**Kick-off: belt-driven linear axis, 2,450 mm stroke**

Machine builders ask our dealers for a long axis that they can bolt down, plug in and run the same day, moving trays and tools between stations. We will offer a semi-enclosed, belt-driven linear axis module with a body 120 mm wide. We expect to build 400 a year. Dealers ship it complete with its motor.

**Performance**
- Payload 30 kg, level mounting only, centre of mass up to 100 mm above the middle of the load face.
- 1.8 m/s, 10 m/s², and 150 N of continuous push.
- Returns to a position within 0.1 mm.
- 10,000 km of travel on the original running gear.
- Feed of 110 mm per turn of the main pulley, as in the dealers' sizing tables.

**The dealers' stock motor**
- 400 W, 220 V servo: 3,000 rpm, 1.27 N m, 3.82 N m peak, rotor 0.56 kg cm².
- 60 mm frame, 122 mm long, 50 mm pilot, 70 mm bolt circle, 14 mm shaft.
- Its drive accepts a load of up to 30 times the rotor's inertia.

**Fit**
- Flat machine bed, with M6 screws from below in two rows 72 mm apart at 200 mm pitch. The bed may start 150 mm in from the module's drive end, with 90 mm free below its surface there.
- At most 3,100 mm long, 190 mm wide over everything, 85 mm above the bed, and 30 kg.
- Load plates are 120 mm wide, with M6 screws 35 and 55 mm each side of the middle in rows 110 mm apart. They may overhang lengthwise at both ends of travel.

**Use**
- Indoors, inside the machine's guard. Chips fall from above and must not land on guides or belt.
- With covers on, a 12 mm finger must not reach a pulley.
- Greasing with cover and load in place.
- Signals for home and both travel limits. No cable may move.

Works cost: 1,300 euros with motor, without servo drive.

**Design reasoning**

Heights count from the machine bed.

**1. What 30 kg at 10 m/s² asks**

With carriage, belt and pulleys, about 33 kg moves, so 10 m/s² needs 330 N plus the rotor's share. Chips, fingers, grease and overhanging load plates decide the layout more than the force does.

**2. Gearing the stock motor down**

Driving the main pulley directly gives 1.27 N m × 0.95 × 2π / 0.110 m = 69 N, less than half the push wanted. The load would also be about 180 times the rotor's inertia.

A toothed-belt stage of 22 to 60 teeth brings one motor turn to 40.3 mm:
- Speed: 40.3 mm × 50 turns/s = 2.02 m/s.
- Rated push: 188 N.
- Load inertia: 33 kg × (40.3 mm / 2π)² = 13.6 kg cm², 24 times the rotor's.

I limit the motor to 3 N m of its 3.82. Peak thrust is then 444 N, and the main belt at 450 N a strand never goes slack. Full torque would give 565 N and need a tighter belt.

**3. A motor that clears the load plate**

A motor above the drive end breaks the 85 mm limit and blocks overhanging plates. In line with the drive shaft, a 64 mm housing and 122 mm motor take 186 of 190 mm before any reducer or coupling. So the motor lies crosswise under the drive end, 74.3 mm below the shaft, where the bed leaves room. The belt case tops out at 72 mm, 1.5 mm under the load face.

**4. Two rails with the belt between them**

A single central rail would stand in the way of the returning belt. Two 15 mm profile rails, 72 mm apart, leave a channel for it and stand directly over the bed screws. Four blocks sit 69 mm apart along the travel.

At 13 m/s² the load tips them with 30 × 13 × 0.117 m = 46 N m. That is about 330 N a block, or 400 N with weight, against a rating of 7.8 kN.

**5. One long section, finished only where it counts**

A base milled from solid would start as 41 kg of plate and lose most of it as chips, which the cost target does not allow. At 400 a year we use over a kilometre of section, which pays for an extrusion die. The 6063-T6 profile includes the belt channel, screw ports and side slots. Only narrow rail seats, one rail shoulder, the soles and the ends carry 0.4 mm for grinding.

**6. A fixed cover, and a carriage that passes round it**

Bellows folding to an eighth of the stroke would add some 300 mm at each end, about 3.4 m in all. A fixed extruded cover adds nothing. The carriage's web runs beneath it, and two 10 mm wings rise outside it to the load face at 73.5 mm, 3 mm above the cover. Web and wings clear the cover by 1.5 mm.

The price is a 2.7 m span. Two ribs stiffen the cover, but I estimate 4 mm of sag, still to be tested. Four tyred ball rollers on the carriage therefore lift it as they pass. The cover is screwed at the far end and slides on two hardened 5 mm pins at the drive end, with 1 mm for heat and tolerance. Fine chips would fall through that joint onto the belt, so a 0.5 mm stainless strip, bonded to the drive end plate, laps 4 mm over the cover. It tops out at 71 mm and is no wider than the cover, which still slides beneath it.

**7. Holding and tightening the main belt**

22 teeth of 5 mm give exactly 110 mm. The belt is open polyurethane with steel cords, 20 mm wide. Its ends lie in a toothed bed on the carriage, eight teeth under each clamp: 894 N / 8 = 112 N a tooth.

The idler has 24 teeth. With 22, a 28 mm bearing would leave only 0.7 mm of metal under the grooves; 24 leave 2.3 mm. It sits 1.6 mm lower, so the upper strand stays level. Two M5 screws draw its shaft back, with about 6.5 mm of take-up.

**8. The drive shaft's two pulls**

The main belt pulls with up to 2 × 450 + 444 = 1,344 N, and the reduction belt with 286 N at right angles, outside the bearings. A 6002 locates the C45 shaft and a 6001 floats. At constant peak load the 6002 carries about 830 N: (5.6 / 0.83)³ million turns × 110 mm = 34,000 km. Both seats are bored in one set-up.

**9. The last 5 mm of travel**

Polyurethane buffers stand 5 mm beyond each end of the stroke. The limit sensors trip at 3 mm. From a homing speed of 200 mm/s the carriage stops in 0.2² / (2 × 13) = 1.5 mm, before the buffer if the drive reacts within 2 ms. From full speed it needs 2.02² / (2 × 13) = 157 mm, which the servo drive must keep free by the motor's absolute encoder.

**10. Still cables, keyed plugs**

Sensors stand on the base and plain flags ride on the carriage. Home is on one side and both limits on the other. The far limit's lead lies in a side slot under a rubber strip. The motor's, encoder's and sensors' leads end in keyed M12 or M8 connectors on one plate by the drive end, wired on the bench, so a dealer's customer only plugs in.

**Making**
- Base and cover: extruded, sawn, ground, then drilled, reamed and tapped in jigs.
- End plates, housing, motor plate, idler block, carriage, clamps: milled 6061-T6.
- Bearing cap: turned 6061-T6. Sleeve and end washer: turned free-cutting steel.
- Drive and idler shafts: turned C45, ground and blackened.
- Belt case cover: 1 mm DC01, laser-cut, folded, powder coated. It is cheaper than a milled lid.
- Guard, sensor brackets, connector plate: laser-cut S235, zinc plated.
- Flags, joint strip: laser-cut and folded stainless steel.
- Bought: motor, rails and blocks, pulleys, belts, bearings, rollers, buffers, sensors, connectors.

**Assembly and service**
1. Slide the sensor nuts into the side slots. Fit the drive end plate with its buffer.
2. Build shaft, pulley and bearings into the housing, and screw it on from inside the base.
3. Screw one rail against its shoulder and align the other to it. Slide on the blocks.
4. Fit the idler, then the carriage. Lay in the belt, clamp it and tighten it.
5. Fit the idler guard with the far buffer.
6. Fit motor plate, pulleys and motor. Slide the motor until the reduction belt has 85 N a strand (320 Hz).
7. Push the cover onto its pins. Bond the joint strip to the drive end plate, with no adhesive on the cover. Fit the far plate, belt case, sensors and connector plate.

For service, the far plate comes off and the cover draws out lengthwise, with the load still on the wings. Grease nipples point up and out through the side slits.

**Check against the brief**
- Stroke 2,450 mm, feed 110 mm, body 120 mm: met.
- Payload 30 kg: met, 400 N a block against 7.8 kN.
- Speed: met, 2.02 m/s. Push: met, 188 N. Inertia: met, 24 times.
- Acceleration: 444 N / 34.4 kg with the rotor = about 13 m/s² by calculation. The reduction belt's slack strand goes loose at such peaks, since its 286 N pull exceeds 2 × 85 N; that it jumps no tooth is to be tested. If it does, the belt must be tighter and the motor pulley needs a bearing at its outer end too, as larger pulleys would not fit under the load plate.
- Return within 0.1 mm: to be tested.
- 10,000 km: met by calculation for guides, (7.8 / 0.4)³ × 50 km = 370,000 km, drive shaft bearings, over 30,000 km, and idler bearings, (5.1 / 0.67)³ million turns × 120 mm = 53,000 km; belts, motor bearing and cover rollers to be tested.
- Length 2,795 mm, height 73.5 mm: met. Width: 168 mm without the customer's plugs, but not met with straight M12 ones, which stand out by more than the 190 - 168 = 22 mm left. We must specify angled plugs before release; their reach, their room beside each other, and whether the M8 ones must be angled too, have to be worked out. The model does not yet have these plugs.
- Drive end: met, at most 81 mm below the bed's surface with the motor at its lowest, and nothing hangs there beyond 123 mm from the end.
- Mass: about 26 kg by estimate, to be weighed.
- Bed and load-plate patterns, overhang: met, with at least 1.5 mm under the plate.
- Chips: met for what falls straight down on rails and belt; the joint strip covers the 1 mm gap by the drive end.
- Fingers: met; no opening toward a pulley lets more than 10.4 mm through.
- Greasing: met, with room for a 10 mm nozzle.
- Three signals, no moving cable: met.
- Cost: not costed; parts and machining must be added up against the 1,300 euros before release. Extrusions, narrow ground lands and the folded belt case serve it.

Open points and limits of use:
- Each buffer takes about 18 J; the full load at 1 m/s carries 34.4 kg × 1² / 2 = 17 J, and a motor that still pushes adds 444 N × 7 mm = 3 J, which is too much. Full speed carries 70 J, so a crash with the drive's limits wrongly set does damage. Either stronger stops must be sized, or the buyer asked whether locked drive limits will do.
- At 3 N m the reduction belt pulls 286 N on the motor's shaft during starts and stops. The motor's supplier must confirm this; if he can't, the motor pulley's outer bearing is needed here too.
- The side slits stay open, so the axis depends on the machine's guard.
- The cover bends under a hand, and its pins and end screws take that load. How much they stand, and whether the cover then touches the belt, has still to be worked out.

design.py (build123d, millimetres) builds the pieces and their assembly, and ends with product, the parts list, where each made piece names the folder of its shop programs. Its other words: bodies: what moves as one, the first standing still; joins: how the copies of a body hold; joints: a tree, each at 0 in the pose drawn; stops: copies that meet at the end of a range; couples: gears, screws, belts and cables; cables: drawn only; order: each copy with the way it comes from, and how far; show: about six seconds of the product at work; stands: false if it is held, hung or bolted down; mounted: what a wall, door or bench holds; in_place: wound, tied or threaded where it sits; carries: the load of its use; yearly: how many are made in a year; spec: the ratings, loads, sizes and flows of such a product; drives: what moves each axis; tools: tool points with their payload; tolerances: datums, sizes and fits that matter, by piece. Part 1 of 3:

FILE: design.py
"""Semi-enclosed belt-driven linear axis: 120 wide, 110 pulley lead, 2450 stroke, 400 W servo under the drive end.

x runs along the base from its drive-end face, y across it. Heights count from the base's underside.
"""
import math

from build123d import *


UP, DOWN, AHEAD, BACK, LEFT, RIGHT = (0, 0, 1), (0, 0, -1), (1, 0, 0), (-1, 0, 0), (0, 1, 0), (0, -1, 0)
SIDES = (-1, 1)
ON_BASE, FROM_TOP = (Align.CENTER, Align.CENTER, Align.MIN), (Align.CENTER, Align.CENTER, Align.MAX)

# Screws and dowels, by metric size
PITCH = {3: 0.5, 4: 0.7, 5: 0.8, 6: 1.0}
CORE = {3: 2.5, 4: 3.3, 5: 4.2, 6: 5.0}  # tap drills
CLEAR = {3: 3.4, 4: 4.5, 5: 5.5}
SINK = {4: 8, 5: 9}  # counterbores
CAP_HEAD = {3: (5.5, 2.5), 4: (7, 3), 5: (8.5, 4)}  # ISO 4762: head, key
WASHER, SPRING_WASHER = (7, 3.2, 0.5), (7.6, 4.1, 0.9)  # ISO 7089 M3, DIN 127 M4: outside, bore, thickness
SQUARE_NUT = (5.5, 1.8)  # DIN 562 M3: across, thickness
FLAT_HEAD = 8.96  # ISO 10642 M4
RUN_OUT = 2.5  # pitches of drilled hole under a blind thread
LEAD_IN, POCKET_LEAD_IN = 0.3, 0.5
DOWEL, DOWEL_L = 4, 12  # ISO 2338
DOWEL_DEEP = DOWEL_L / 2 + 1
DOWEL_SLOT = (4.6, 4.02)  # the second dowel of each pair meets a slot

# Travel
STROKE = 2450
OVERRUN = 5  # from each end of the stroke to its buffer
HOME = 80  # middle of the carriage at the start of the stroke

# Base profile
BASE_L, BASE_W = 2700, 120
HALF = BASE_W / 2
DECK = 24.5
BASE_STOCK = 0.4  # on soles, rail seats, shoulder and ends; the base is longer than the mill's table, so these are ground
SEAT_W, SOLE_W, RECESS = 16, 6, 0.5  # only narrow lands are finished: a seat and a sole at each rail, and a sole at each edge
LEDGE_Z, WALL_Z = 39, 47
WALL_IN, WALL_OUT = 54, 56.7
LOW_SLOT = dict(z=9.75, mouth=4.5, lip=2, room=7.5, deep=5)  # for DIN 562 M4 square nuts
HIGH_SLOT = dict(z=32, mouth=4, lip=1.8, room=6, deep=4.5)  # for DIN 562 M3 square nuts
TRIM_Z, TRIM_W, TRIM_DEEP = 16.3, 2, 1  # small groove above the lower slot
LINE_DEEP = 0.5  # fine vee at deck height
FLOOR_T, DECK_T, WEB_T, SLOT_BACK = 3, 3, 2.5, 2  # walls; the floor's counts from the soles
CHANNEL = 17  # half width of the belt's return channel
BOSS_W, BOSS_H = 10, 9  # lands for the rail and mounting threads
PORTS = [(24, 17), (13, 6)]  # M5 screw ports, y and z
PORT_BOSS, PORT_SLIT, PORT_DEEP = 4.3, 2.1, 15
END_DOWEL = (55.5, 20.5)  # y and z
SHOULDER_W, SHOULDER_H, SHOULDER_PLAY = 3, 3, 0.5  # the left rail bears on its shoulder, the right one is aligned to it
SEAT_RELIEF, SEAT_UNDERCUT = (2, 1.4, 0.5), 0.5  # the groove at each shoulder's root: width, height, radius; how far it runs under the shoulder
DIE_R, CHAMBER_R = 0.4, 1
MOUNT_PITCH, MOUNT_COUNT, MOUNT_DOWEL = 200, 13, 6  # two rows of M6 and two H7 dowel holes underneath

# Guides: low 15 mm profile rail with EG15-size blocks
RAIL_Y, RAIL_W, RAIL_H, RAIL_WAIST = 36, 15, 12.5, 11
RAIL_START, RAIL_L, RAIL_PITCH, RAIL_HOLES = 1, 2608, 60, 44
RAIL_SINK, RAIL_SINK_DEEP = 7.5, 5.3
BLOCK_L, BLOCK_STEEL_L, BLOCK_W, BLOCK_H, BLOCK_GAP = 56.8, 39.8, 34, 24, 4.5
BLOCK_GRID, BLOCK_THREAD, NIPPLE_DROP = 26, 6, 5.5
BLOCK_X = 34.5  # from the carriage's middle
NIPPLE_AF, NIPPLE_L, NIPPLE_BEND, NIPPLE_REACH, NIPPLE_THREAD = 6, 11.5, 8.5, 8.5, 4
NIPPLE_RISE = 35  # the elbows point up and out through the side slits: a 10 mm nozzle greases the blocks with cover and load in place

# Top cover
COVER_Z, COVER_HALF, COVER_FLAT, COVER_SLOPE, COVER_T = 70.5, 48.5, 31, 20, 2
LIP_Z, CREST_R, EAVE_R = 60, 9, 1.5
ROOF_Z = COVER_Z - COVER_T
RIB_W, RIB_Z, RIB_ROOT_Z, RIB_FOOT_W, RIB_FOOT_H, HAUNCH = 8, 55.5, 65, 3.5, 3, 1  # two ribs over the rails stiffen the span
COVER_PORT_Z = 62.5  # an M5 screw port in each rib
COVER_PIN, COVER_PIN_L, COVER_PIN_SEAT, COVER_PIN_PLAY = 5, 35, 9, 0.03  # the drive end is pushed over two hardened pins, the far end screwed through its plate
COVER_PLAY = 1  # the cover seats on the far plate and grows with heat along its pins, which leaves a joint line at each end
COVER_STOCK = 0.4  # on each end: they are ground square and to length like the base's
COVER_PIN_DEEP = COVER_PIN_L - COVER_PIN_SEAT + 1
COVER_PIN_HOLE = COVER_PIN - 0.02  # an undersize dowel reamer: the pins stay tight in the plate while the cover slides on them
COVER_PIN_POSITION = 0.05  # zone of the cover's two pin holes, reamed in one bushed jig
JOINT_T, JOINT_HALF, JOINT_SEAT, JOINT_LAP = 0.5, 47, 10, 5  # a strip keeps chips out of the joint at the drive end: bonded to the plate, free on the cover

# End plates
PLATE_T, PLATE_SHOULDER_Z, PLATE_CHAMFER, PLATE_R = 12, 56, 3, 3.5
PLATE_SINK = 5.5
NIPPLE_POCKET = dict(y=39, z=45, w=18, h=15, r=3.5, deep=8)  # room for the grease nipples while the buffer gives
WINDOW_W, WINDOW_H, WINDOW_R, WINDOW_GRID = 26, 10, 4, 34  # each strand passes the drive end plate in a window too low for a finger
KEY_HOLE = 6.6  # a hexagon key reaches the tension screws through the far plate

# Drive housing
HOUSING_L, HOUSING_W, HOUSING_Z, HOUSING_CHAMFER = 71, 64, 10.5, 1.5
AXIS_X, AXIS_Z = -PLATE_T - HOUSING_L / 2, 39.5
HOUSING_GRID, HOUSING_THREAD = 48, 12  # M5 in both sides
OPENING_D, OPENING_DEEP = 28, 8
POCKET_W, POCKET_H, POCKET_DEEP, POCKET_R = 27, 51, 61, 8.5  # room of the drive pulley
POCKET_FLOOR_R = 8  # leads a belt's end round the pulley, in at one window and out at the other
ACCESS_HOLE, ACCESS_X = 7, 4  # in the floor, for the pulley's set screws
HOUSING_SCREW_Y, HOUSING_SCREW_Z, HOUSING_DOWEL_Z = 20, (38, 56), 26  # from inside the base, a driver's width above its deck
CASE_DOWEL = 23  # above and below the drive axis
CAP_D, CAP_T, CAP_PRESS = 30, 2, 0.05  # a cup that lines the opening and goes in last
CAP_L = OPENING_DEEP + CAP_T

# Bearings (bore, outside, width, inner ring) and DIN 471 / 472 circlips (groove, ring, groove width, back, lug)
FIXED_BEARING, SMALL_BEARING = (15, 32, 9, 20.4), (12, 28, 8, 17.1)  # a 6002 locates the drive shaft; a 6001 floats at its other end, and two carry the idler
HOUSING_CLIP, IDLER_SHAFT_CLIP = (33.7, 1.2, 1.3, 3.2, 5.4), (11.5, 1, 1.1, 1.8, 3.3)
SHAFT_PRESS, IDLER_PRESS = 0.01, 0.012  # the ring that turns is the tight one: k5 on the drive shaft, N7 in the idler
FIXED_IN, FLOATING_IN = POCKET_W / 2 + 2, -POCKET_W / 2
FIXED_OUT, FLOATING_OUT = FIXED_IN + FIXED_BEARING[2], FLOATING_IN - SMALL_BEARING[2]
CLIP_Y = FIXED_OUT + 0.1  # end float: the circlip goes in whatever bore and bearing add up to

# Belts and pulleys, round tooth
# back and land count from the pitch line; tooth is half a tooth without its root fillet: along the belt, depth
HTD_5M = dict(pitch=5, back=1.15, land=0.57, tooth=[(0.65, 2.0), (1.35, 1.2), (1.5, 0)], groove_r=1.6, deep=2.2, tip_r=0.45)
GT_3M = dict(pitch=3, back=0.89, land=0.38, tooth=[(0.35, 1.1), (0.78, 0.68), (0.92, 0)], groove_r=0.95, deep=1.2, tip_r=0.2)
BELT_PITCH, GROOVE_FLARE = HTD_5M["pitch"], 6
MAIN_TEETH, IDLER_TEETH, MAIN_BELT_W, MAIN_BELT_TEETH, MAIN_FACE = 22, 24, 20, 1101, 22
LARGE_TEETH, SMALL_TEETH, STAGE_BELT_W, STAGE_BELT_TEETH, STAGE_FACE = 60, 22, 15, 92, 17
MAIN_FLANGE, IDLER_FLANGE, SMALL_FLANGE, FLANGE_T, FLANGE_FLARE = 39, 42, 26, 1, 0.5  # the rims lean 12 degrees away from the belt
SMALL_HUB_D, SMALL_HUB_L, IDLER_COLLAR = 24, 7, 25
LEAD = MAIN_TEETH * BELT_PITCH
MAIN_CENTRES = (MAIN_BELT_TEETH - (MAIN_TEETH + IDLER_TEETH) / 2) * BELT_PITCH / 2
STAGE_CENTRES, STAGE_Y, STAGE_TAKE_UP = 74.3, 53, 3
IDLER_DROP = (IDLER_TEETH - MAIN_TEETH) * BELT_PITCH / (2 * math.pi)  # keeps the upper strand level
IDLER_X, IDLER_Z, MOTOR_Z = AXIS_X + MAIN_CENTRES, round(AXIS_Z - IDLER_DROP, 2), AXIS_Z - STAGE_CENTRES
STRAND_Z = AXIS_Z + LEAD / (2 * math.pi)  # pitch line of the upper strand

# Drive shaft, with DIN 6885 keys
HUB_SEAT, SEAT_PLAY, SHAFT_CHAMFER, RELIEF_W, RELIEF_DEEP = 15, 0.02, 0.5, 1.5, 0.3
COLLAR_D, COLLAR_Y = 20, MAIN_FACE / 2 + FLANGE_T + FLANGE_FLARE  # the drive pulley bears on one face, the fixed bearing on the other
KEY_W, KEY_IN_SHAFT, KEY_IN_HUB, LONG_KEY, SHORT_KEY = 5, 3, 2.3, 20, 12
SHAFT_START, SHAFT_END, SHAFT_THREAD = FLOATING_OUT + 0.3, STAGE_Y + STAGE_FACE / 2 - 0.5, 10.5
JOURNAL_D, STUB_D, HUB_D = FIXED_BEARING[0] + SHAFT_PRESS, SMALL_BEARING[0] + SHAFT_PRESS, HUB_SEAT - SEAT_PLAY
RELIEF_D, STUB_RELIEF_D = FIXED_BEARING[0] - 2 * RELIEF_DEEP, SMALL_BEARING[0] - 2 * RELIEF_DEEP
SLEEVE_D, SLEEVE_BORE, SLEEVE_L = 20, 15.1, STAGE_Y - STAGE_FACE / 2 - FIXED_OUT
END_WASHER_D, END_WASHER_T = 24, 3
# Set screws: angle, and the radius that they bear at
DRIVE_SET_SCREWS = [(0, HUB_SEAT / 2 - KEY_IN_SHAFT + KEY_W), (5 * 360 / MAIN_TEETH, HUB_D / 2)]  # M3, in two grooves: one on the key, one on the shaft
SMALL_SET_SCREWS = [(0, 6.5), (90, 6.5)]  # M4, in the hub, on the motor shaft's two flats
SMALL_SET_Z = -STAGE_FACE / 2 - FLANGE_T - FLANGE_FLARE - SMALL_HUB_L / 2

# Transmission case
CASE_W, CASE_H, CASE_D, CASE_TOP = 65, 150, 40, 72  # its top stays under the wings' tops
MOTOR_PLATE_T, SHEET_T, BEND_R, SHEET_PLAY = 11, 1, 1, 0.3
MOTOR_PLATE_W = CASE_W - 2 * (SHEET_T + SHEET_PLAY)
CASE_SCREW_Y, CASE_THREAD = 6.5, 6
FRONT_SCREWS_Z = (39.5, -41.5)
REAR_SCREWS_Z = (-25, -45)  # under the base, where a driver reaches them
SCRIBE_W, SCRIBE_DEEP = 0.6, 0.3  # line along each side, level with the plate's face
SHAFT_HOLE, PULLEY_HOLE, PILOT_PLAY, PILOT_DEEP = 24, 36, 0.2, 3.5
MOTOR_NUT_W, MOTOR_NUT_L, MOTOR_NUT_T = 10, 12, 4  # flat slot nuts, each with 54 mm2 of face beside its screw's slot
NUT_SLOT_W, NUT_SLOT_L, NUT_SLOT_DEEP, NUT_SLOT_R = MOTOR_NUT_W + 0.3, MOTOR_NUT_L + 2 * STAGE_TAKE_UP + 1, 5, 2.2

# Servo motor, 60 mm frame
MOTOR_W, MOTOR_FLANGE_T, MOTOR_BODY_L, MOTOR_SHIELD_L, MOTOR_CAP_L = 60, 7, 91, 97, 117  # lengths from the flange's face
MOTOR_DOME, MOTOR_DOME_D, MOTOR_END_D, MOTOR_SINK, MOTOR_SINK_DEEP = 5, 52, 35, 6.5, 3
MOTOR_RELIEF_R, MOTOR_EDGE, MOTOR_SEAM = 4.5, 2, 0.5
MOTOR_PILOT, MOTOR_PILOT_H, MOTOR_PCD, MOTOR_SHAFT, MOTOR_SHAFT_L, MOTOR_FLAT_L = 50, 3, 70, 14, 30, 25
ROTOR_D, ROTOR_FROM, ROTOR_TO = 32, 18, 80
MOTOR_BOLT = MOTOR_PCD / 2 * math.cos(math.radians(45))
POWER_PLUG = dict(x=-7, w=23, start=62, end=86, drop=42.5, lead=36.5)  # drop and lead count down from the motor's axis
ENCODER_PLUG = dict(x=8.5, w=24, drop=36.5, lead=33.2)
LIFT = CASE_H - CASE_TOP  # the base's underside above the lowest point

# Carriage
CARRIAGE_L, WING_T, WING_Z, WING_CHAMFER = 132, 10, 73.5, 0.5
SEAT_Z = DECK + BLOCK_H
WING_HOLES_X, WING_THREAD, WING_DOWEL, WING_DOWEL_DEEP = (-55, -35, 35, 55), 12, 5, 8  # four M6 and one H7 dowel hole a wing
GUTTER_Z, GUTTER_OUT, STEP_Z, BLOCK_HEAD_Z = 54, 41.5, 58.5, 53.5  # the web passes 1.5 under the cover's ribs and lips
KEEL_H, KEEL_PLAY = 3.5, 0.3  # the keel bears on the left blocks
STRIKER_W, STRIKER_Z = 22, 30  # a rib under the keel meets the buffers, between the belt's strands
NOTCH_W, NOTCH_DEEP, NOTCH_R = 34, 6, 5.5  # room for a buffer at each end

# The belt's ends lie in a toothed bed on top of the carriage, under two clamps
BED_L, BED_W, BED_GROOVE, BED_GROOVE_DEEP, BED_MOUTH = 105, 37, 3, 2.35, 3.8
CLAMP_L, CLAMP_T, CLAMP_R, CLAMP_GRID, BELT_WAY_W = 40, 5.5, 2, (25, 28.6), 21
CLAMP_RIB_W, CLAMP_RIB_H = 10, 9.5  # takes the rollers' studs
CLAMP_SQUEEZE = 0.2  # drawn down on the bed, a clamp presses the belt between its teeth by 12%
CLAMP_X, BED_Z = (BED_L - CLAMP_L) / 2, round(STRAND_Z - HTD_5M["land"] + CLAMP_SQUEEZE, 2)
BELT_WAY_H = round(STRAND_Z + HTD_5M["back"] - BED_Z, 2)

# The cover sags 4 mm between its ends. Four tyred ball rollers lift it as they pass, with 15 to 30 N in all, so that nothing slides on it
ROLLER_D, ROLLER_W, ROLLER_HUB, ROLLER_OFF, ROLLER_STUD, ROLLER_THREAD, ROLLER_PLAY = 13, 5, 6, 1, 6, 7, 0.2
ROLLER_Z = ROOF_Z - ROLLER_PLAY - ROLLER_D / 2

# Buffers, one at each end on the belt's line
BUFFER_D, BUFFER_L = 20, HOME - CARRIAGE_L / 2 + NOTCH_DEEP - OVERRUN
BUFFER_PLATE_T, BUFFER_STUD = 1.5, 8

# Idler
GUARD_W, GUARD_H, GUARD_T, GUARD_SCREW_Z, GUARD_THREAD = 54, 26, 8, 46.5, 9.5
IDLER_BLOCK_X = HOME + STROKE + OVERRUN + CARRIAGE_L / 2 - NOTCH_DEEP + BUFFER_L + GUARD_T
IDLER_BLOCK_L, IDLER_FOOT_HALF, IDLER_FOOT_Z, IDLER_TOP = 69, 43, 34, 61  # the cheeks stand over the pulley's flanges
CHEEK_IN, CHEEK_OUT, IDLER_WALL, IDLER_R = 15, 25, 9, 6.5
IDLER_SCREWS_X, IDLER_SINK = (9, 60), 5.3
IDLER_SQUARE, IDLER_PLAY, IDLER_SLOT_D, IDLER_SLOT_X = 8, 0.2, 63, 21  # the slots run out in the arc of a side cutter
IDLER_STUB = 10.7  # the squares' turned corners lead into the slots
IDLER_BEARING_IN = 3.5
IDLER_BEARING_OUT = IDLER_BEARING_IN + SMALL_BEARING[2]
TENSION_Y = (CHEEK_IN + CHEEK_OUT) / 2

# Sensors and flags
SENSOR_T, SENSOR_W, SENSOR_OFF, SENSOR_BELOW, SENSOR_ABOVE = 6.4, 13.4, 0.8, 7, 17.5  # heights from its screws
SENSOR_SLOT, SENSOR_SLOT_DEEP, SENSOR_GRID, SENSOR_TAB_H, SENSOR_TAB_T = 5, 9, 19, 7, 4
SENSOR_MID = SENSOR_OFF + SENSOR_W / 2
PLUG_H, PLUG_DEEP, PLUG_WALL, PLUG_PLAY = 8, 5, 1, 0.1  # the keyed plug in each sensor's foot
FLAG_L, FLAG_BLADE_L, FLAG_EAR_H, FLAG_GRID, FLAG_Z, FLAG_R, FLAG_THREAD = 63, 46, 8.4, 54, 61.2, 2, 5.8
HOME_FLAG_DROP, HOME_FLAG_T, LIMIT_FLAG_T = 17.5, 1, 1.5  # down from its screws: the blade dips 5.8 into the sensor's slot
LIMIT_DROP, LIMIT_TRIP = 15.5, 3  # the limit sensors sit lower, on the left side, and trip just past the stroke
BRACKET_L, BRACKET_T, BRACKET_EDGE, BRACKET_GRID, BRACKET_R = 38, 4, 5, 28, 3
LIMITS_X = (HOME - FLAG_BLADE_L / 2 - LIMIT_TRIP, HOME + STROKE + FLAG_BLADE_L / 2 + LIMIT_TRIP)
STRIP_X, STRIP_L, STRIP_T, STRIP_BARB = 80, 2400, 0.8, 0.4

# Connector plate, behind the transmission case
PANEL_X, PANEL_W, PANEL_TOP, PANEL_H, PANEL_T = 8, 42, 28, 104, 3
PANEL_SCREWS, PANEL_THREAD = [(x, END_DOWEL[1]) for x in (12, 24)], 10  # bare threads in the base, which earth it through the plate
M12_SOCKET = dict(thread=16, hole=16.2, mate=12, flange=20, flange_t=3, front=10, tail=13, nut=19, nut_t=3)
M8_SOCKET = dict(thread=10, hole=10.2, mate=8, flange=13, flange_t=2, front=8, tail=10, nut=12, nut_t=2.5)
POWER_INLET, ENCODER_SOCKET, EARTH_STUD = (-1, -62), (-1, -34), (20, -70)  # x and z
INLET_NOSE, LUG_D, LUG_T, LUG_REACH, LUG_SLEEVE, LUG_L = 8, 8, 0.75, 7.5, 4.3, 11
POWER_LEAD_D, EARTH_LEAD_D, EARTH_OFFSET = 6, 2.2, (4.2, -1)  # the earth lead leaves the inlet beside the motor's, x and z
BOOT_T, BOOT_L, BOOT_PLAY = 1.2, 12, 0.1  # the inlet's boot; its length counts beyond the solder cups
SENSOR_SOCKETS = [(19.5, -20), (19.5, -38), (19.5, -56)]

# Nylon P-clips: two hold the home sensor's lead under the drive end plate, one the limit sensors' leads on the connector plate
SMALL_CLIP, LARGE_CLIP, CLIP_W, CLIP_T, CLIP_REACH, CLIP_THREAD = 3, 5, 10, 1.2, 8, 8.5  # reach: from the loop's bore to the screw
CLIP_LEGS = 2 * CLIP_T + 0.2
PLATE_CLIPS, PANEL_CLIP = [(-PLATE_T / 2, y, 0) for y in (-40, 0)], (24, -6)

# Hole patterns
RAIL_SCREWS = [(RAIL_START + RAIL_L / 2 + (k - (RAIL_HOLES - 1) / 2) * RAIL_PITCH, s * RAIL_Y) for s in SIDES for k in range(RAIL_HOLES)]
MOUNT_HOLES = [(BASE_L / 2 + (k - (MOUNT_COUNT - 1) / 2) * MOUNT_PITCH, s * RAIL_Y) for s in SIDES for k in range(MOUNT_COUNT)]
MOUNT_DOWELS = [(BASE_L / 2 + s * (MOUNT_COUNT - 2) / 2 * MOUNT_PITCH, RAIL_Y) for s in SIDES]
END_SCREWS = [(s * y, z) for y, z in PORTS for s in SIDES]
END_DOWELS = [(s * END_DOWEL[0], END_DOWEL[1]) for s in SIDES]
COVER_PORTS = [(s * RAIL_Y, COVER_PORT_Z) for s in SIDES]
WINDOWS = [(0, AXIS_Z + s * WINDOW_GRID / 2) for s in SIDES]
HOUSING_SCREWS = [(s * HOUSING_SCREW_Y, z) for z in HOUSING_SCREW_Z for s in SIDES]
HOUSING_DOWELS = [(s * HOUSING_SCREW_Y, HOUSING_DOWEL_Z) for s in SIDES]
CASE_BOLTS = [(a * HOUSING_GRID / 2, b * HOUSING_GRID / 2) for a in SIDES for b in SIDES]  # x and z from the drive axis
CASE_DOWELS = [(0, s * CASE_DOWEL) for s in SIDES]
MOTOR_BOLTS = [(a * MOTOR_BOLT, b * MOTOR_BOLT - STAGE_CENTRES) for a in SIDES for b in SIDES]
CASE_SCREWS = [(s, z - AXIS_Z) for s, row in zip(SIDES, (FRONT_SCREWS_Z, REAR_SCREWS_Z)) for z in row]
BLOCKS = [(a * BLOCK_X, s * RAIL_Y) for a in SIDES for s in SIDES]
INNER_SCREWS, OUTER_SCREWS = [[(a * BLOCK_X + b * BLOCK_GRID / 2, s * (RAIL_Y + row * BLOCK_GRID / 2)) for s in SIDES for a in SIDES for b in SIDES] for row in SIDES]
CLAMP_HOLES = [(a * CLAMP_GRID[0] / 2, s * CLAMP_GRID[1] / 2) for a in SIDES for s in SIDES]
CLAMP_SCREWS = [(a * CLAMP_X + x, y) for a in SIDES for x, y in CLAMP_HOLES]
BED_GROOVES = [(k + 0.5) * BELT_PITCH - BED_L / 2 for k in range(BED_L // BELT_PITCH)]
ROLLERS = [((HOME + a * CLAMP_X, s * BED_W / 2, ROLLER_Z), (0, s, 0)) for a in SIDES for s in SIDES]  # place and way out
WING_HOLES = [(x, s * (HALF - WING_T / 2)) for s in SIDES for x in WING_HOLES_X]
WING_DOWELS = [(0, s * (HALF - WING_T / 2)) for s in SIDES]
IDLER_SCREWS = [(x, s * RAIL_Y) for x in IDLER_SCREWS_X for s in SIDES]  # x from the block's front
IDLER_DOWELS = [(IDLER_BLOCK_L / 2, s * RAIL_Y) for s in SIDES]


# ---------------------------------------------------------------- features

def facing(at, out):
    """The place at a point on a face, with z pointing out of it."""
    return Plane(at, z_dir=out).location


def drilled(points, out, d, depth):
    with Locations(*[facing(p, out) for p in points]):
        Cylinder(d / 2, depth, align=FROM_TOP, mode=Mode.SUBTRACT)


def chamfered(points, out, d, size=LEAD_IN):
    with Locations(*[facing(p, out) for p in points]):
        Cone(d / 2, d / 2 + size, size, align=FROM_TOP, mode=Mode.SUBTRACT)


def tapped(points, out, size, depth):
    """A blind thread with its run-out."""
    drilled(points, out, size, depth)
    drilled(points, out, CORE[size], depth + RUN_OUT * PITCH[size])


def reamed(points, out, d, depth):
    drilled(points, out, d, depth)
    chamfered(points, out, d)


def counterbored(points, out, size, sink, depth):
    drilled(points, out, CLEAR[size], depth)
    drilled(points, out, SINK[size], sink)


def mirrored(half):
    """A whole outline from the half that starts and ends on its middle line."""
    return half[1:-1] + [(-y, z) for y, z in half[-2:0:-1]]


def corners(sketch, points):
    """The sketch's vertices at these points, on both sides of its middle line."""
    return [v for v in sketch.vertices() if any(math.hypot(abs(v.X) - y, v.Y - z) < 0.01 for y, z in points)]


def turned(outline):
    """A body of revolution about z, from (radius, z) points."""
    with BuildPart() as part:
        with BuildSketch(Plane.XZ):
            with BuildLine():
                Polyline(*outline, close=True)
            make_face()
        revolve(axis=Axis.Z)
    return part.part


# ---------------------------------------------------------------- base, cover, end plates

def t_slot(z, mouth, lip, room, deep):
    below = [(HALF, -mouth / 2), (HALF - lip, -mouth / 2), (HALF - lip, -room / 2), (HALF - deep, -room / 2)]
    return [(y, z + h) for y, h in below] + [(y, z - h) for y, h in below[::-1]]


def base_section(stock=0):
    """With stock: as extruded."""
    (high_y, high_z), (low_y, low_z) = PORTS
    shoulder, web = RAIL_Y + RAIL_W / 2, CHANNEL + WEB_T
    boss_in, boss_out, back = RAIL_Y - BOSS_W / 2, RAIL_Y + BOSS_W / 2, HALF - LOW_SLOT["deep"] - SLOT_BACK
    slots = t_slot(**LOW_SLOT), t_slot(**HIGH_SLOT)
    trim = [(HALF, TRIM_Z - TRIM_W / 2), (HALF - TRIM_DEEP, TRIM_Z - TRIM_W / 2), (HALF - TRIM_DEEP, TRIM_Z + TRIM_W / 2), (HALF, TRIM_Z + TRIM_W / 2)]
    line = [(HALF, DECK - LINE_DEEP), (HALF - LINE_DEEP, DECK), (HALF, DECK + LINE_DEEP)]
    wall = [(HALF, LEDGE_Z), (WALL_OUT, LEDGE_Z), (WALL_OUT, WALL_Z), (WALL_IN, WALL_Z), (WALL_IN, DECK)]
    ridge = [(shoulder + SHOULDER_W, DECK), (shoulder + SHOULDER_W, DECK + SHOULDER_H), (shoulder - stock, DECK + SHOULDER_H), (shoulder - stock, DECK + stock)]
    seat = [(shoulder - SEAT_W, DECK + stock), (shoulder - SEAT_W, DECK - RECESS)]
    channel = [(CHANNEL, DECK - RECESS), (CHANNEL, low_z + PORT_BOSS), (low_y - PORT_BOSS, low_z + PORT_BOSS), (low_y - PORT_BOSS, FLOOR_T)]
    chamber = [(web, FLOOR_T), (boss_in, FLOOR_T), (boss_in, BOSS_H), (boss_out, BOSS_H), (boss_out, FLOOR_T), (back, FLOOR_T), (back, DECK - BOSS_H - 1),
               (END_DOWEL[0] - DOWEL, DECK - BOSS_H + 1), (END_DOWEL[0] - DOWEL, DECK - DECK_T), (boss_out, DECK - DECK_T), (boss_out, DECK - BOSS_H),
               (high_y + PORT_BOSS, DECK - BOSS_H), (high_y + PORT_BOSS, high_z - PORT_BOSS), (web, high_z - PORT_BOSS)]
    sole_in, sole_out, edge = RAIL_Y - SEAT_W / 2, RAIL_Y + SEAT_W / 2, HALF - SOLE_W
    soles = [(sole_in, RECESS), (sole_in, -stock), (sole_out, -stock), (sole_out, RECESS), (edge, RECESS), (edge, -stock), (HALF, -stock)]
    with BuildSketch() as section:
        Polygon(*mirrored([(0, RECESS), *soles, *slots[0], *trim, *line, *slots[1], *wall, *ridge, *seat, *channel, (0, FLOOR_T)]), align=None)
        chamfer(corners(section, soles[-1:]), RECESS + stock)
        fillet(corners(section, [*wall, *ridge[:2]]), DIE_R)
        fillet(corners(section, channel), CHAMBER_R)
        with BuildSketch(mode=Mode.SUBTRACT) as rooms:
            Polygon(*chamber, align=None)
            fillet(rooms.vertices(), CHAMBER_R)
            mirror(about=Plane.YZ)
        with Locations(*END_SCREWS):
            Circle(CORE[5] / 2, mode=Mode.SUBTRACT)
        with Locations(*[(s * y, z + way * PORT_BOSS / 2) for (y, z), way in zip(PORTS, SIDES) for s in SIDES]):
            Rectangle(PORT_SLIT, PORT_BOSS + 0.2, mode=Mode.SUBTRACT)
        with Locations((-shoulder - SHOULDER_PLAY, DECK + stock)):
            Rectangle(SHOULDER_PLAY + stock, SHOULDER_H, align=(Align.MIN, Align.MIN), mode=Mode.SUBTRACT)
        root = shoulder + SEAT_UNDERCUT - SEAT_RELIEF[0] / 2
        with Locations((root, DECK), (-root - SHOULDER_PLAY, DECK)):
            RectangleRounded(*SEAT_RELIEF, mode=Mode.SUBTRACT)
    return section.sketch


def make_base():
    with BuildPart() as base:
        extrude(Plane.YZ * base_section(), amount=BASE_L, dir=AHEAD)
        drilled([(x, y, DECK) for x, y in RAIL_SCREWS], UP, 4, BOSS_H)
        drilled([(IDLER_BLOCK_X + x, y, DECK) for x, y in IDLER_SCREWS], UP, 5, BOSS_H)
        reamed([(IDLER_BLOCK_X + x, y, DECK) for x, y in IDLER_DOWELS], UP, DOWEL, DOWEL_DEEP)
        drilled([(x, y, 0) for x, y in MOUNT_HOLES], DOWN, 6, BOSS_H)
        reamed([(x, y, 0) for x, y in MOUNT_DOWELS], DOWN, MOUNT_DOWEL, BOSS_H)
        for x, out in ((0, BACK), (BASE_L, AHEAD)):
            drilled([(x, y, z) for y, z in END_SCREWS], out, 5, PORT_DEEP)
            reamed([(x, y, z) for y, z in END_DOWELS], out, DOWEL, DOWEL_DEEP)
        tapped([(x, HALF, z) for x, z in PANEL_SCREWS], LEFT, 4, PANEL_THREAD)
    return base.part


def facet(y):
    """Height of the cover's sloping facet."""
    return COVER_Z - (y - COVER_FLAT) * math.tan(math.radians(COVER_SLOPE))


RIB_IN, RIB_OUT, LIP_IN = RAIL_Y - RIB_W / 2, RAIL_Y + RIB_W / 2, COVER_HALF - COVER_T
EAVE_Z = round(facet(LIP_IN) - COVER_T - 0.3, 1)
CREST, EAVE = (COVER_FLAT, COVER_Z), (COVER_HALF, facet(COVER_HALF))


def cover_section():
    toe, instep = RIB_IN - RIB_FOOT_W, RIB_Z + RIB_FOOT_H
    rib = [(RIB_IN, instep), (toe, instep), (toe, RIB_Z), (RIB_OUT, RIB_Z), (RIB_OUT, RIB_ROOT_Z)]
    lip = [(LIP_IN, EAVE_Z), (LIP_IN, LIP_Z), (COVER_HALF, LIP_Z)]
    with BuildSketch() as section:
        Polygon(*mirrored([(0, ROOF_Z), (RIB_IN - HAUNCH, ROOF_Z), (RIB_IN, ROOF_Z - HAUNCH), *rib, *lip, EAVE, CREST, (0, COVER_Z)]), align=None)
        fillet(corners(section, [CREST]), CREST_R)
        fillet(corners(section, [EAVE]), EAVE_R)
        fillet(corners(section, rib + lip), DIE_R)
        with Locations(*COVER_PORTS):
            Circle(CORE[5] / 2, mode=Mode.SUBTRACT)
        with Locations(*[(s * (RAIL_Y - RIB_W / 4), COVER_PORT_Z) for s in SIDES]):
            Rectangle(RIB_W / 2 + 0.2, PORT_SLIT, mode=Mode.SUBTRACT)
    return section.sketch


def make_top_cover():
    with BuildPart() as cover:
        extrude(Plane.YZ.offset(COVER_PLAY) * cover_section(), amount=BASE_L - COVER_PLAY, dir=AHEAD)
        reamed([(COVER_PLAY, y, z) for y, z in COVER_PORTS], BACK, COVER_PIN + COVER_PIN_PLAY, COVER_PIN_DEEP)
        drilled([(BASE_L, y, z) for y, z in COVER_PORTS], AHEAD, 5, PORT_DEEP)
    return cover.part


def make_joint_strip():
    """Follows the top of the drive end plate and the cover, and stays within their width."""
    slope = math.radians(COVER_SLOPE)
    edge, brow = (JOINT_HALF, facet(JOINT_HALF)), (COVER_FLAT + JOINT_T * math.tan(slope / 2), COVER_Z + JOINT_T)
    rim = (edge[0] + JOINT_T * math.sin(slope), edge[1] + JOINT_T * math.cos(slope))
    with BuildSketch() as section:
        Polygon(*mirrored([(0, COVER_Z), CREST, edge, rim, brow, (0, COVER_Z + JOINT_T)]), align=None)
        fillet(corners(section, [CREST]), CREST_R)
        fillet(corners(section, [brow]), CREST_R + JOINT_T)
    with BuildPart() as strip:
        extrude(Plane.YZ.offset(-JOINT_SEAT) * section.sketch, amount=JOINT_SEAT + JOINT_LAP, dir=AHEAD)
    return strip.part


def end_plate_outline():
    """Flush with the outside of the cover."""
    neck = (COVER_HALF, PLATE_SHOULDER_Z)
    flank = [(0, 0), (HALF, 0), (HALF, PLATE_SHOULDER_Z - PLATE_CHAMFER), (HALF - PLATE_CHAMFER, PLATE_SHOULDER_Z)]
    with BuildSketch() as outline:
        Polygon(*mirrored([*flank, neck, EAVE, CREST, (0, COVER_Z)]), align=None)
        for corner, r in ((neck, PLATE_R), (EAVE, EAVE_R), (CREST, CREST_R)):
            fillet(corners(outline, [corner]), r)
    return outline.sketch


def end_plate():
    """What both end plates share. The face toward the base lies at x = 0."""
    with BuildPart() as plate:
        extrude(Plane.YZ * end_plate_outline(), amount=PLATE_T, dir=BACK)
        counterbored([(-PLATE_T, y, z) for y, z in END_SCREWS], BACK, 5, PLATE_SINK, PLATE_T)
        reamed([(0, *END_DOWELS[0])], AHEAD, DOWEL, DOWEL_DEEP)
        with BuildSketch(Plane.YZ):
            with Locations(END_DOWELS[1]):
                SlotOverall(*DOWEL_SLOT)
        extrude(amount=-DOWEL_DEEP, mode=Mode.SUBTRACT)
    return plate.part


def make_drive_end_plate():
    room = NIPPLE_POCKET
    with BuildPart() as plate:
        add(end_plate())
        with BuildSketch(Plane.YZ):
            with Locations(*WINDOWS):
                RectangleRounded(WINDOW_W, WINDOW_H, WINDOW_R)
        extrude(amount=-PLATE_T, mode=Mode.SUBTRACT)
        with BuildSketch(Plane.YZ):
            with Locations(*[(s * room["y"], room["z"]) for s in SIDES]):
                RectangleRounded(room["w"], room["h"], room["r"])
        extrude(amount=-room["deep"], mode=Mode.SUBTRACT)
        counterbored([(0, y, z) for y, z in HOUSING_SCREWS], AHEAD, 5, PLATE_SINK, PLATE_T)
        reamed([(-PLATE_T, *HOUSING_DOWELS[0])], BACK, DOWEL, DOWEL_DEEP)
        with BuildSketch(Plane.YZ.offset(-PLATE_T)):
            with Locations(HOUSING_DOWELS[1]):
                SlotOverall(*DOWEL_SLOT)
        extrude(amount=DOWEL_DEEP, mode=Mode.SUBTRACT)
        reamed([(0, y, z) for y, z in COVER_PORTS], AHEAD, COVER_PIN_HOLE, COVER_PIN_SEAT)
        drilled([(0, 0, AXIS_Z)], AHEAD, 6, PLATE_T)  # M6, for the buffer
        tapped(PLATE_CLIPS, DOWN, 4, CLIP_THREAD)
    return plate.part


def make_far_end_plate():
    with BuildPart() as plate:
        add(end_plate())
        drilled([(0, s * TENSION_Y, IDLER_Z) for s in SIDES], AHEAD, KEY_HOLE, PLATE_T)
        counterbored([(-PLATE_T, y, z) for y, z in COVER_PORTS], BACK, 5, PLATE_SINK, PLATE_T)
    return plate.part


# ---------------------------------------------------------------- drive end

def housing_outline():
    with BuildSketch() as outline:
        Rectangle(HOUSING_L, HOUSING_W)
        chamfer(outline.vertices().group_by(Axis.X)[0], HOUSING_CHAMFER)
    return outline.sketch


def make_drive_housing():
    """The origin lies on the drive axis; the top is flush with the cover."""
    low, side = HOUSING_Z - AXIS_Z, HOUSING_W / 2
    with BuildPart() as housing:
        extrude(Plane.XY.offset(low) * housing_outline(), amount=COVER_Z - HOUSING_Z)
        chamfer(housing.faces().sort_by(Axis.Z)[-1].edges().sort_by(Axis.X)[:-1], HOUSING_CHAMFER)
        with BuildPart(mode=Mode.SUBTRACT) as pocket:
            with BuildSketch(Plane.YZ.offset(HOUSING_L / 2)):
                RectangleRounded(POCKET_W, POCKET_H, POCKET_R)
            extrude(amount=-POCKET_DEEP)
            fillet(pocket.faces().sort_by(Axis.X)[0].edges(), POCKET_FLOOR_R)
        chamfer(housing.faces().sort_by(Axis.X)[-1].inner_wires()[0].edges(), POCKET_LEAD_IN)
        drilled([(ACCESS_X, 0, low)], DOWN, ACCESS_HOLE, -low)
        # H7 seats, each open to its own side: the 6001's right through, the 6002's to a shoulder
        drilled([(0, side, 0)], LEFT, SMALL_BEARING[1], HOUSING_W)
        drilled([(0, side, 0)], LEFT, FIXED_BEARING[1], side - FIXED_IN)
        chamfered([(0, side, 0)], LEFT, FIXED_BEARING[1], 1)
        reamed([(0, -side, 0)], RIGHT, CAP_D, CAP_L)
        chamfered([(0, CAP_L - side, 0)], RIGHT, SMALL_BEARING[1])
        drilled([(0, CLIP_Y + HOUSING_CLIP[2], 0)], LEFT, HOUSING_CLIP[0], HOUSING_CLIP[2])
        for s in SIDES:
            tapped([(x, s * side, z) for x, z in CASE_BOLTS], (0, s, 0), 5, HOUSING_THREAD)
        reamed([(x, side, z) for x, z in CASE_DOWELS], LEFT, DOWEL, DOWEL_DEEP)
        tapped([(HOUSING_L / 2, y, z - AXIS_Z) for y, z in HOUSING_SCREWS], AHEAD, 5, HOUSING_THREAD)
        reamed([(HOUSING_L / 2, y, z - AXIS_Z) for y, z in HOUSING_DOWELS], AHEAD, DOWEL, DOWEL_DEEP)
    return housing.part


def make_bearing_cap():
    """Shuts the housing's opening, clear of the floating bearing. Its floor lies at z = 0."""
    r = (CAP_D + CAP_PRESS) / 2
    with BuildPart() as cap:
        add(turned([(0, 0), (r - LEAD_IN, 0), (r, LEAD_IN), (r, CAP_L), (0, CAP_L)]))
        drilled([(0, 0, CAP_L)], UP, OPENING_D, OPENING_DEEP)
    return cap.part


def keyseat(d, z, length):
    """A closed DIN 6885 keyway toward +x in a shaft along z."""
    with BuildSketch(Plane((d / 2 - KEY_IN_SHAFT, 0, z), x_dir=UP, z_dir=AHEAD)) as slot:
        SlotOverall(length, KEY_W)
    extrude(slot.sketch, amount=KEY_W, mode=Mode.SUBTRACT)


def make_drive_shaft():
    stub, waist, hub, seat, neck, collar = [d / 2 for d in (STUB_D, STUB_RELIEF_D, HUB_D, JOURNAL_D, RELIEF_D, COLLAR_D)]
    c = SHAFT_CHAMFER
    with BuildPart() as shaft:
        add(turned([(0, SHAFT_START), (stub - c, SHAFT_START), (stub, SHAFT_START + c), (stub, FLOATING_IN - RELIEF_W), (waist, FLOATING_IN - RELIEF_W), (waist, FLOATING_IN),
                    (hub - LEAD_IN, FLOATING_IN), (hub, FLOATING_IN + LEAD_IN), (hub, COLLAR_Y - RELIEF_W), (neck, COLLAR_Y - RELIEF_W), (neck, COLLAR_Y),
                    (collar - LEAD_IN, COLLAR_Y), (collar, COLLAR_Y + LEAD_IN), (collar, FIXED_IN - LEAD_IN), (collar - LEAD_IN, FIXED_IN),
                    (neck, FIXED_IN), (neck, FIXED_IN + RELIEF_W), (seat, FIXED_IN + RELIEF_W), (seat, FIXED_OUT), (hub, FIXED_OUT),
                    (hub, SHAFT_END - c), (hub - c, SHAFT_END), (0, SHAFT_END)]))
        keyseat(HUB_SEAT, 0, LONG_KEY)
        keyseat(HUB_SEAT, STAGE_Y, SHORT_KEY)
        tapped([(0, 0, SHAFT_END)], UP, 5, SHAFT_THREAD)
    return shaft.part


def ring(outside, bore, length):
    with BuildPart() as part:
        Cylinder(outside / 2, length, align=ON_BASE)
        Cylinder(bore / 2, length, align=ON_BASE, mode=Mode.SUBTRACT)
    return part.part


def make_spacer_sleeve():
    with BuildPart() as sleeve:
        add(ring(SLEEVE_D, SLEEVE_BORE, SLEEVE_L))
        chamfer(sleeve.edges().filter_by(GeomType.CIRCLE), LEAD_IN)
    return sleeve.part


def make_end_washer():
    with BuildPart() as washer:
        add(ring(END_WASHER_D, CLEAR[5], END_WASHER_T))
        chamfer(washer.edges().filter_by(GeomType.CIRCLE).group_by(SortBy.RADIUS)[-1], LEAD_IN)
    return washer.part


# ---------------------------------------------------------------- bought pulleys and belts

def pitch_radius(form, teeth):
    return teeth * form["pitch"] / (2 * math.pi)


def tip_radius(form, teeth):
    return round(pitch_radius(form, teeth) - form["land"], 2)


def tooth_outline(form, teeth):
    """With one groove toward +x."""
    r, round_r, flare, reach = tip_radius(form, teeth), form["groove_r"], math.radians(GROOVE_FLARE), 2
    centre = r - form["deep"] + round_r
    foot = (centre - round_r * math.sin(flare), round_r * math.cos(flare))
    mouth = (foot[0] + reach * math.cos(flare), foot[1] + reach * math.sin(flare))
    with BuildSketch() as groove:
        with BuildLine():
            ThreePointArc(foot, (centre - round_r, 0), (foot[0], -foot[1]))
            Polyline((foot[0], -foot[1]), (mouth[0], -mouth[1]), mouth, foot)
        make_face()
    with BuildSketch() as outline:
        Circle(r)
        with PolarLocations(0, teeth):
            add(groove.sketch, mode=Mode.SUBTRACT)
        fillet([v for v in outline.vertices() if math.hypot(v.X, v.Y) > r - 0.01], form["tip_r"])
    return outline.sketch


def pulley(form, teeth, face, bore, flange=0, hub=0):
    """Its flanges are flared and staked on. hub: the length of one toward -z."""
    tip, near = tip_radius(form, teeth), face / 2
    knee, boss, end = tip + 0.2, tip - 1, near + (FLANGE_T + FLANGE_FLARE if flange else 0)
    with BuildPart() as part:
        extrude(tooth_outline(form, teeth), amount=near, both=True)
        for s in SIDES if flange else ():
            add(turned([(r, s * z) for r, z in ((0, near), (knee, near), (flange / 2, near + FLANGE_FLARE), (flange / 2, end), (knee, near + FLANGE_T),
                                                (boss, near + FLANGE_T), (boss, end), (0, end))]))
        if hub:
            with Locations((0, 0, -near - FLANGE_T)):
                Cylinder(SMALL_HUB_D / 2, hub + FLANGE_FLARE, align=FROM_TOP)
        drilled([(0, 0, end)], UP, bore, 2 * end + hub)
        chamfered([(0, 0, end)], UP, bore)
        chamfered([(0, 0, -end - hub)], DOWN, bore)
    return part.part


def keyway(bore):
    """A DIN 6885 keyway right through a hub."""
    Box(bore / 2 + KEY_IN_HUB, KEY_W, 2 * MAIN_FACE, align=(Align.MIN, Align.CENTER, Align.CENTER), mode=Mode.SUBTRACT)


def radial(angle, r=1, z=0):
    return (r * math.cos(math.radians(angle)), r * math.sin(math.radians(angle)), z)


def make_drive_pulley():
    r = tip_radius(HTD_5M, MAIN_TEETH)
    with BuildPart() as part:
        add(pulley(HTD_5M, MAIN_TEETH, MAIN_FACE, HUB_SEAT, MAIN_FLANGE))
        keyway(HUB_SEAT)
        for angle, _ in DRIVE_SET_SCREWS:
            drilled([radial(angle, r)], radial(angle), 3, r - HUB_SEAT / 4)
    return part.part


def make_idler_pulley():
    """A bearing goes in from each side, against the collar in its bore."""
    with BuildPart() as part:
        add(pulley(HTD_5M, IDLER_TEETH, MAIN_FACE, SMALL_BEARING[1] - IDLER_PRESS, IDLER_FLANGE))
        with Locations((0, 0, -IDLER_BEARING_IN)):
            add(ring(SMALL_BEARING[1] + 1, IDLER_COLLAR, 2 * IDLER_BEARING_IN))
    return part.part


def make_large_pulley():
    with BuildPart() as part:
        add(pulley(GT_3M, LARGE_TEETH, STAGE_FACE, HUB_SEAT))
        keyway(HUB_SEAT)
    return part.part


def make_motor_pulley():
    r = SMALL_HUB_D / 2
    with BuildPart() as part:
        add(pulley(GT_3M, SMALL_TEETH, STAGE_FACE, MOTOR_SHAFT, SMALL_FLANGE, SMALL_HUB_L))
        for angle, _ in SMALL_SET_SCREWS:
            drilled([radial(angle, r, SMALL_SET_Z)], radial(angle), 4, r - MOTOR_SHAFT / 4)
    return part.part


def belt_point(r1, r2, centres, s, h):
    """The point s along a belt, clockwise from the top of the first pulley, and h outside its pitch line."""
    a = math.asin((r1 - r2) / centres)
    run, wrap = centres * math.cos(a), r2 * (math.pi - 2 * a)
    s %= 2 * run + wrap + r1 * (math.pi + 2 * a)
    if s < run:
        return (r1 + h) * math.sin(a) + s * math.cos(a), (r1 + h) * math.cos(a) - s * math.sin(a)
    if s < run + wrap:
        t = math.pi / 2 - a - (s - run) / r2
        return centres + (r2 + h) * math.cos(t), (r2 + h) * math.sin(t)
    s -= run + wrap
    if s < run:
        return centres + (r2 + h) * math.sin(a) - s * math.cos(a), -(r2 + h) * math.cos(a) - s * math.sin(a)
    t = a - math.pi / 2 - (s - run) / r1
    return (r1 + h) * math.cos(t), (r1 + h) * math.sin(t)


def belt(form, first, second, centres, teeth, width):
    """A belt in place round two pulleys. A tooth lies at the far side of the first one."""
    r1, r2, back_h = pitch_radius(form, first), pitch_radius(form, second), form["back"]
    a = math.asin((r1 - r2) / centres)
    far = centres * math.cos(a) + r2 * (math.pi / 2 - a)
    tooth = [(-u, depth) for u, depth in form["tooth"][::-1]] + form["tooth"]
    inside = [belt_point(r1, r2, centres, far + (k - teeth / 2) * form["pitch"] + u, -form["land"] - depth) for k in range(teeth) for u, depth in tooth]
    (x1, y1), (x2, y2) = [belt_point(r1, r2, centres, s, back_h) for s in (0, centres * math.cos(a))]
    with BuildLine() as back:
        Line((x1, y1), (x2, y2))
        ThreePointArc((x2, y2), (centres + r2 + back_h, 0), (x2, -y2))
        Line((x2, -y2), (x1, -y1))
        ThreePointArc((x1, -y1), (-r1 - back_h, 0), (x1, y1))
    return Solid.extrude(Face(back.wire(), [Wire.make_polygon(inside)]), (0, 0, width))


def make_main_belt():
    # Cut from the roll; its two ends meet between the clamps, and are drawn as one loop
    return belt(HTD_5M, MAIN_TEETH, IDLER_TEETH, MAIN_CENTRES, MAIN_BELT_TEETH, MAIN_BELT_W)


def make_reduction_belt():
    return belt(GT_3M, LARGE_TEETH, SMALL_TEETH, STAGE_CENTRES, STAGE_BELT_TEETH, STAGE_BELT_W)


# ---------------------------------------------------------------- transmission case

CASE_MID = CASE_TOP - CASE_H / 2 - AXIS_Z  # from the drive axis

def make_motor_plate():
    """The origin lies on the drive axis, in the face toward the housing."""
    t, take_up = MOTOR_PLATE_T, 2 * STAGE_TAKE_UP
    with BuildPart() as plate:
        with Locations((0, t / 2, CASE_MID)):
            Box(MOTOR_PLATE_W, t, CASE_H)
        # 60 mm servo face: 50 pilot, four M5 on a 70 circle, all in slots
        for d, depth in ((MOTOR_PILOT + PILOT_PLAY, PILOT_DEEP), (PULLEY_HOLE, t)):
            with BuildSketch(Plane.XZ):
                with Locations((0, -STAGE_CENTRES)):
                    SlotCenterToCenter(take_up, d, rotation=90)
            extrude(amount=-depth, mode=Mode.SUBTRACT)
        chamfer(plate.faces().sort_by(Axis.Y)[0].inner_wires()[0].edges(), POCKET_LEAD_IN)
        with BuildSketch(Plane.XZ):
            with Locations(*MOTOR_BOLTS):
                SlotCenterToCenter(take_up, CLEAR[5], rotation=90)
        extrude(amount=-t, mode=Mode.SUBTRACT)
        with BuildSketch(Plane.XZ.offset(-t)):
            with Locations(*MOTOR_BOLTS):
                RectangleRounded(NUT_SLOT_W, NUT_SLOT_L, NUT_SLOT_R)
        extrude(amount=NUT_SLOT_DEEP, mode=Mode.SUBTRACT)
        drilled([(0, t, 0)], LEFT, SHAFT_HOLE, t)
        counterbored([(x, t, z) for x, z in CASE_BOLTS], LEFT, 5, PLATE_SINK, t)
        reamed([(x, 0, z) for x, z in CASE_DOWELS[:1]], RIGHT, DOWEL, DOWEL_DEEP)
        with BuildSketch(Plane.XZ):
            with Locations(CASE_DOWELS[1]):
                SlotOverall(*DOWEL_SLOT, rotation=90)
        extrude(amount=-DOWEL_DEEP, mode=Mode.SUBTRACT)
        for s, z in CASE_SCREWS:
            tapped([(s * MOTOR_PLATE_W / 2, CASE_SCREW_Y, z)], (s, 0, 0), 3, CASE_THREAD)
    return plate.part


END_FLANGE_D = CASE_D - MOTOR_PLATE_T - SHEET_PLAY
END_FLANGE_W = MOTOR_PLATE_W - SHEET_PLAY


def channel_section(width, depth):
    """A sheet folded down on both sides; its outer face lies at 0."""
    with BuildSketch() as section:
        RectangleRounded(width, 2 * CASE_D + 10, BEND_R + SHEET_T, align=(Align.CENTER, Align.MAX))
        with Locations((0, -SHEET_T)):
            RectangleRounded(width - 2 * SHEET_T, 2 * CASE_D, BEND_R, align=(Align.CENTER, Align.MAX), mode=Mode.SUBTRACT)
        Rectangle(width, depth, align=(Align.CENTER, Align.MAX), mode=Mode.INTERSECT)
    return section.sketch


def make_transmission_cover():
    """A folded box, open toward -z; y points down the case. Its sides lap over the plate's edges."""
    fold = BEND_R + SHEET_T
    with BuildPart() as cover:
        extrude(Plane.XZ * channel_section(CASE_W, CASE_D), amount=CASE_H / 2 - fold, both=True)
        extrude(Plane.YZ * channel_section(CASE_H, END_FLANGE_D), amount=CASE_W / 2 - fold, both=True)
        with Locations(*[(s * (CASE_W - SHEET_T) / 2, 0, -fold) for s in SIDES]):
            Box(SHEET_T, CASE_H, CASE_D - fold, align=FROM_TOP)
        with Locations(*[(0, s * (CASE_H - SHEET_T) / 2, -fold) for s in SIDES]):
            Box(END_FLANGE_W, SHEET_T, END_FLANGE_D - fold, align=FROM_TOP)
        for s, z in CASE_SCREWS:
            drilled([(s * CASE_W / 2, CASE_MID - z, CASE_SCREW_Y - CASE_D)], (s, 0, 0), CLEAR[3], SHEET_T)
        with Locations(*[(s * (CASE_W - SCRIBE_DEEP) / 2, 0, MOTOR_PLATE_T - CASE_D) for s in SIDES]):
            Box(SCRIBE_DEEP, CASE_H - 2 * SHEET_T, SCRIBE_W, mode=Mode.SUBTRACT)
    return cover.part


# ---------------------------------------------------------------- carriage

def make_carriage():
    wing, keel, half_l = HALF - WING_T, RAIL_Y - BLOCK_W / 2, CARRIAGE_L / 2
    half = [(0, SEAT_Z), (HALF, SEAT_Z), (HALF, WING_Z), (wing, WING_Z), (wing, STEP_Z), (GUTTER_OUT, STEP_Z), (GUTTER_OUT, GUTTER_Z), (0, GUTTER_Z)]
    with BuildPart() as carriage:
        with BuildSketch(Plane.YZ) as section:
            Polygon(*mirrored(half), align=None)
            chamfer(corners(section, half[2:4]), WING_CHAMFER)
            with Locations((KEEL_PLAY / 2, SEAT_Z)):
                Rectangle(2 * keel - KEEL_PLAY, KEEL_H, align=(Align.CENTER, Align.MAX))
            with Locations((0, SEAT_Z)):
                Rectangle(STRIKER_W, SEAT_Z - STRIKER_Z, align=(Align.CENTER, Align.MAX))
        extrude(amount=half_l, both=True)
        with BuildSketch():
            with Locations(*[(s * half_l, 0) for s in SIDES]):
                RectangleRounded(2 * NOTCH_DEEP, NOTCH_W, NOTCH_R)
        extrude(amount=GUTTER_Z, mode=Mode.SUBTRACT)
        with Locations((0, 0, GUTTER_Z)):
            Box(BED_L, BED_W, BED_Z - GUTTER_Z, align=ON_BASE)
        with BuildSketch(Plane.XZ):
            with Locations(*[(x, BED_Z) for x in BED_GROOVES]):
                SlotOverall(2 * BED_GROOVE_DEEP, BED_GROOVE, rotation=90)
                RegularPolygon(BED_MOUTH / 2, 4)  # eased mouths clear the teeth's roots
        extrude(amount=BED_W / 2, both=True, mode=Mode.SUBTRACT)
        drilled([(x, y, BED_Z) for x, y in CLAMP_SCREWS], UP, 4, BED_Z - SEAT_Z + KEEL_H)
        # the outer row of counterbores flutes the wings' inner faces
        for holes, top in ((OUTER_SCREWS, WING_Z), (INNER_SCREWS, GUTTER_Z)):
            counterbored([(x, y, top) for x, y in holes], UP, 4, top - BLOCK_HEAD_Z, top - SEAT_Z)
        tapped([(x, y, WING_Z) for x, y in WING_HOLES], UP, 6, WING_THREAD)
        reamed([(x, y, WING_Z) for x, y in WING_DOWELS], UP, WING_DOWEL, WING_DOWEL_DEEP)
        for s in SIDES:
            tapped([(a * FLAG_GRID / 2, s * HALF, FLAG_Z) for a in SIDES], (0, s, 0), 3, FLAG_THREAD)
    return carriage.part


def make_belt_clamp():
    """It stands on the bed at z = 0, astride the belt, and holds eight teeth down."""
    with BuildPart() as clamp:
        with BuildSketch():
            RectangleRounded(CLAMP_L, BED_W, CLAMP_R)
        extrude(amount=CLAMP_T)
        Box(CLAMP_RIB_W, BED_W, CLAMP_RIB_H, align=ON_BASE)
        chamfer(clamp.faces().sort_by(Axis.Z)[0].edges(), LEAD_IN)
        Box(CLAMP_L, BELT_WAY_W, BELT_WAY_H, align=ON_BASE, mode=Mode.SUBTRACT)
        drilled([(x, y, CLAMP_T) for x, y in CLAMP_HOLES], UP, CLEAR[4], CLAMP_T)
        for s in SIDES:
            tapped([(0, s * BED_W / 2, ROLLER_Z - BED_Z)], (0, s, 0), 4, ROLLER_THREAD)
    return clamp.part


# ---------------------------------------------------------------- idler

def make_idler_block():
    """Its front face, which carries the guard, lies at x = 0."""
    start = (Align.MIN, Align.CENTER, Align.MIN)
    with BuildPart() as block:
        with Locations((0, 0, DECK)):
            Box(IDLER_BLOCK_L, 2 * IDLER_FOOT_HALF, IDLER_FOOT_Z - DECK, align=start)
            Box(IDLER_BLOCK_L, 2 * CHEEK_OUT, IDLER_TOP - DECK, align=start)
        with BuildSketch():
            RectangleRounded(2 * (IDLER_BLOCK_L - IDLER_WALL), 2 * CHEEK_IN, IDLER_R)
        extrude(amount=IDLER_TOP, mode=Mode.SUBTRACT)
        with BuildSketch(Plane.XY.offset(IDLER_Z)):
            SlotCenterToCenter(2 * IDLER_SLOT_X, IDLER_SLOT_D)
        extrude(amount=(IDLER_SQUARE + IDLER_PLAY) / 2, both=True, mode=Mode.SUBTRACT)
        drilled([(IDLER_BLOCK_L, s * TENSION_Y, IDLER_Z) for s in SIDES], AHEAD, CLEAR[5], IDLER_BLOCK_L - IDLER_SLOT_X)
        counterbored([(x, y, IDLER_FOOT_Z) for x, y in IDLER_SCREWS], UP, 5, IDLER_SINK, IDLER_FOOT_Z - DECK)
        reamed([(*IDLER_DOWELS[0], DECK)], DOWN, DOWEL, IDLER_FOOT_Z - DECK)
        with BuildSketch(Plane.XY.offset(DECK)):
            with Locations(IDLER_DOWELS[1]):
                SlotOverall(*DOWEL_SLOT, rotation=90)
        extrude(amount=DOWEL_DEEP, mode=Mode.SUBTRACT)
        tapped([(0, s * TENSION_Y, GUARD_SCREW_Z) for s in SIDES], BACK, 4, GUARD_THREAD)
    return block.part


def make_idler_guard():
    """Bridges the fork between the two strands: it carries the far buffer, at its origin, and keeps fingers off the pulley."""
    with BuildPart() as guard:
        with BuildSketch():
            RectangleRounded(GUARD_W, GUARD_H, BRACKET_R)
        extrude(amount=GUARD_T)
        drilled([(0, 0, GUARD_T)], UP, 6, GUARD_T)
        with Locations(*[(s * TENSION_Y, GUARD_SCREW_Z - AXIS_Z, GUARD_T) for s in SIDES]):
            CounterSinkHole(CLEAR[4] / 2, FLAT_HEAD / 2, counter_sink_angle=90)
    return guard.part


IDLER_SHOULDER, IDLER_SHAFT_D = CHEEK_IN - IDLER_PLAY, SMALL_BEARING[0] - SEAT_PLAY / 2
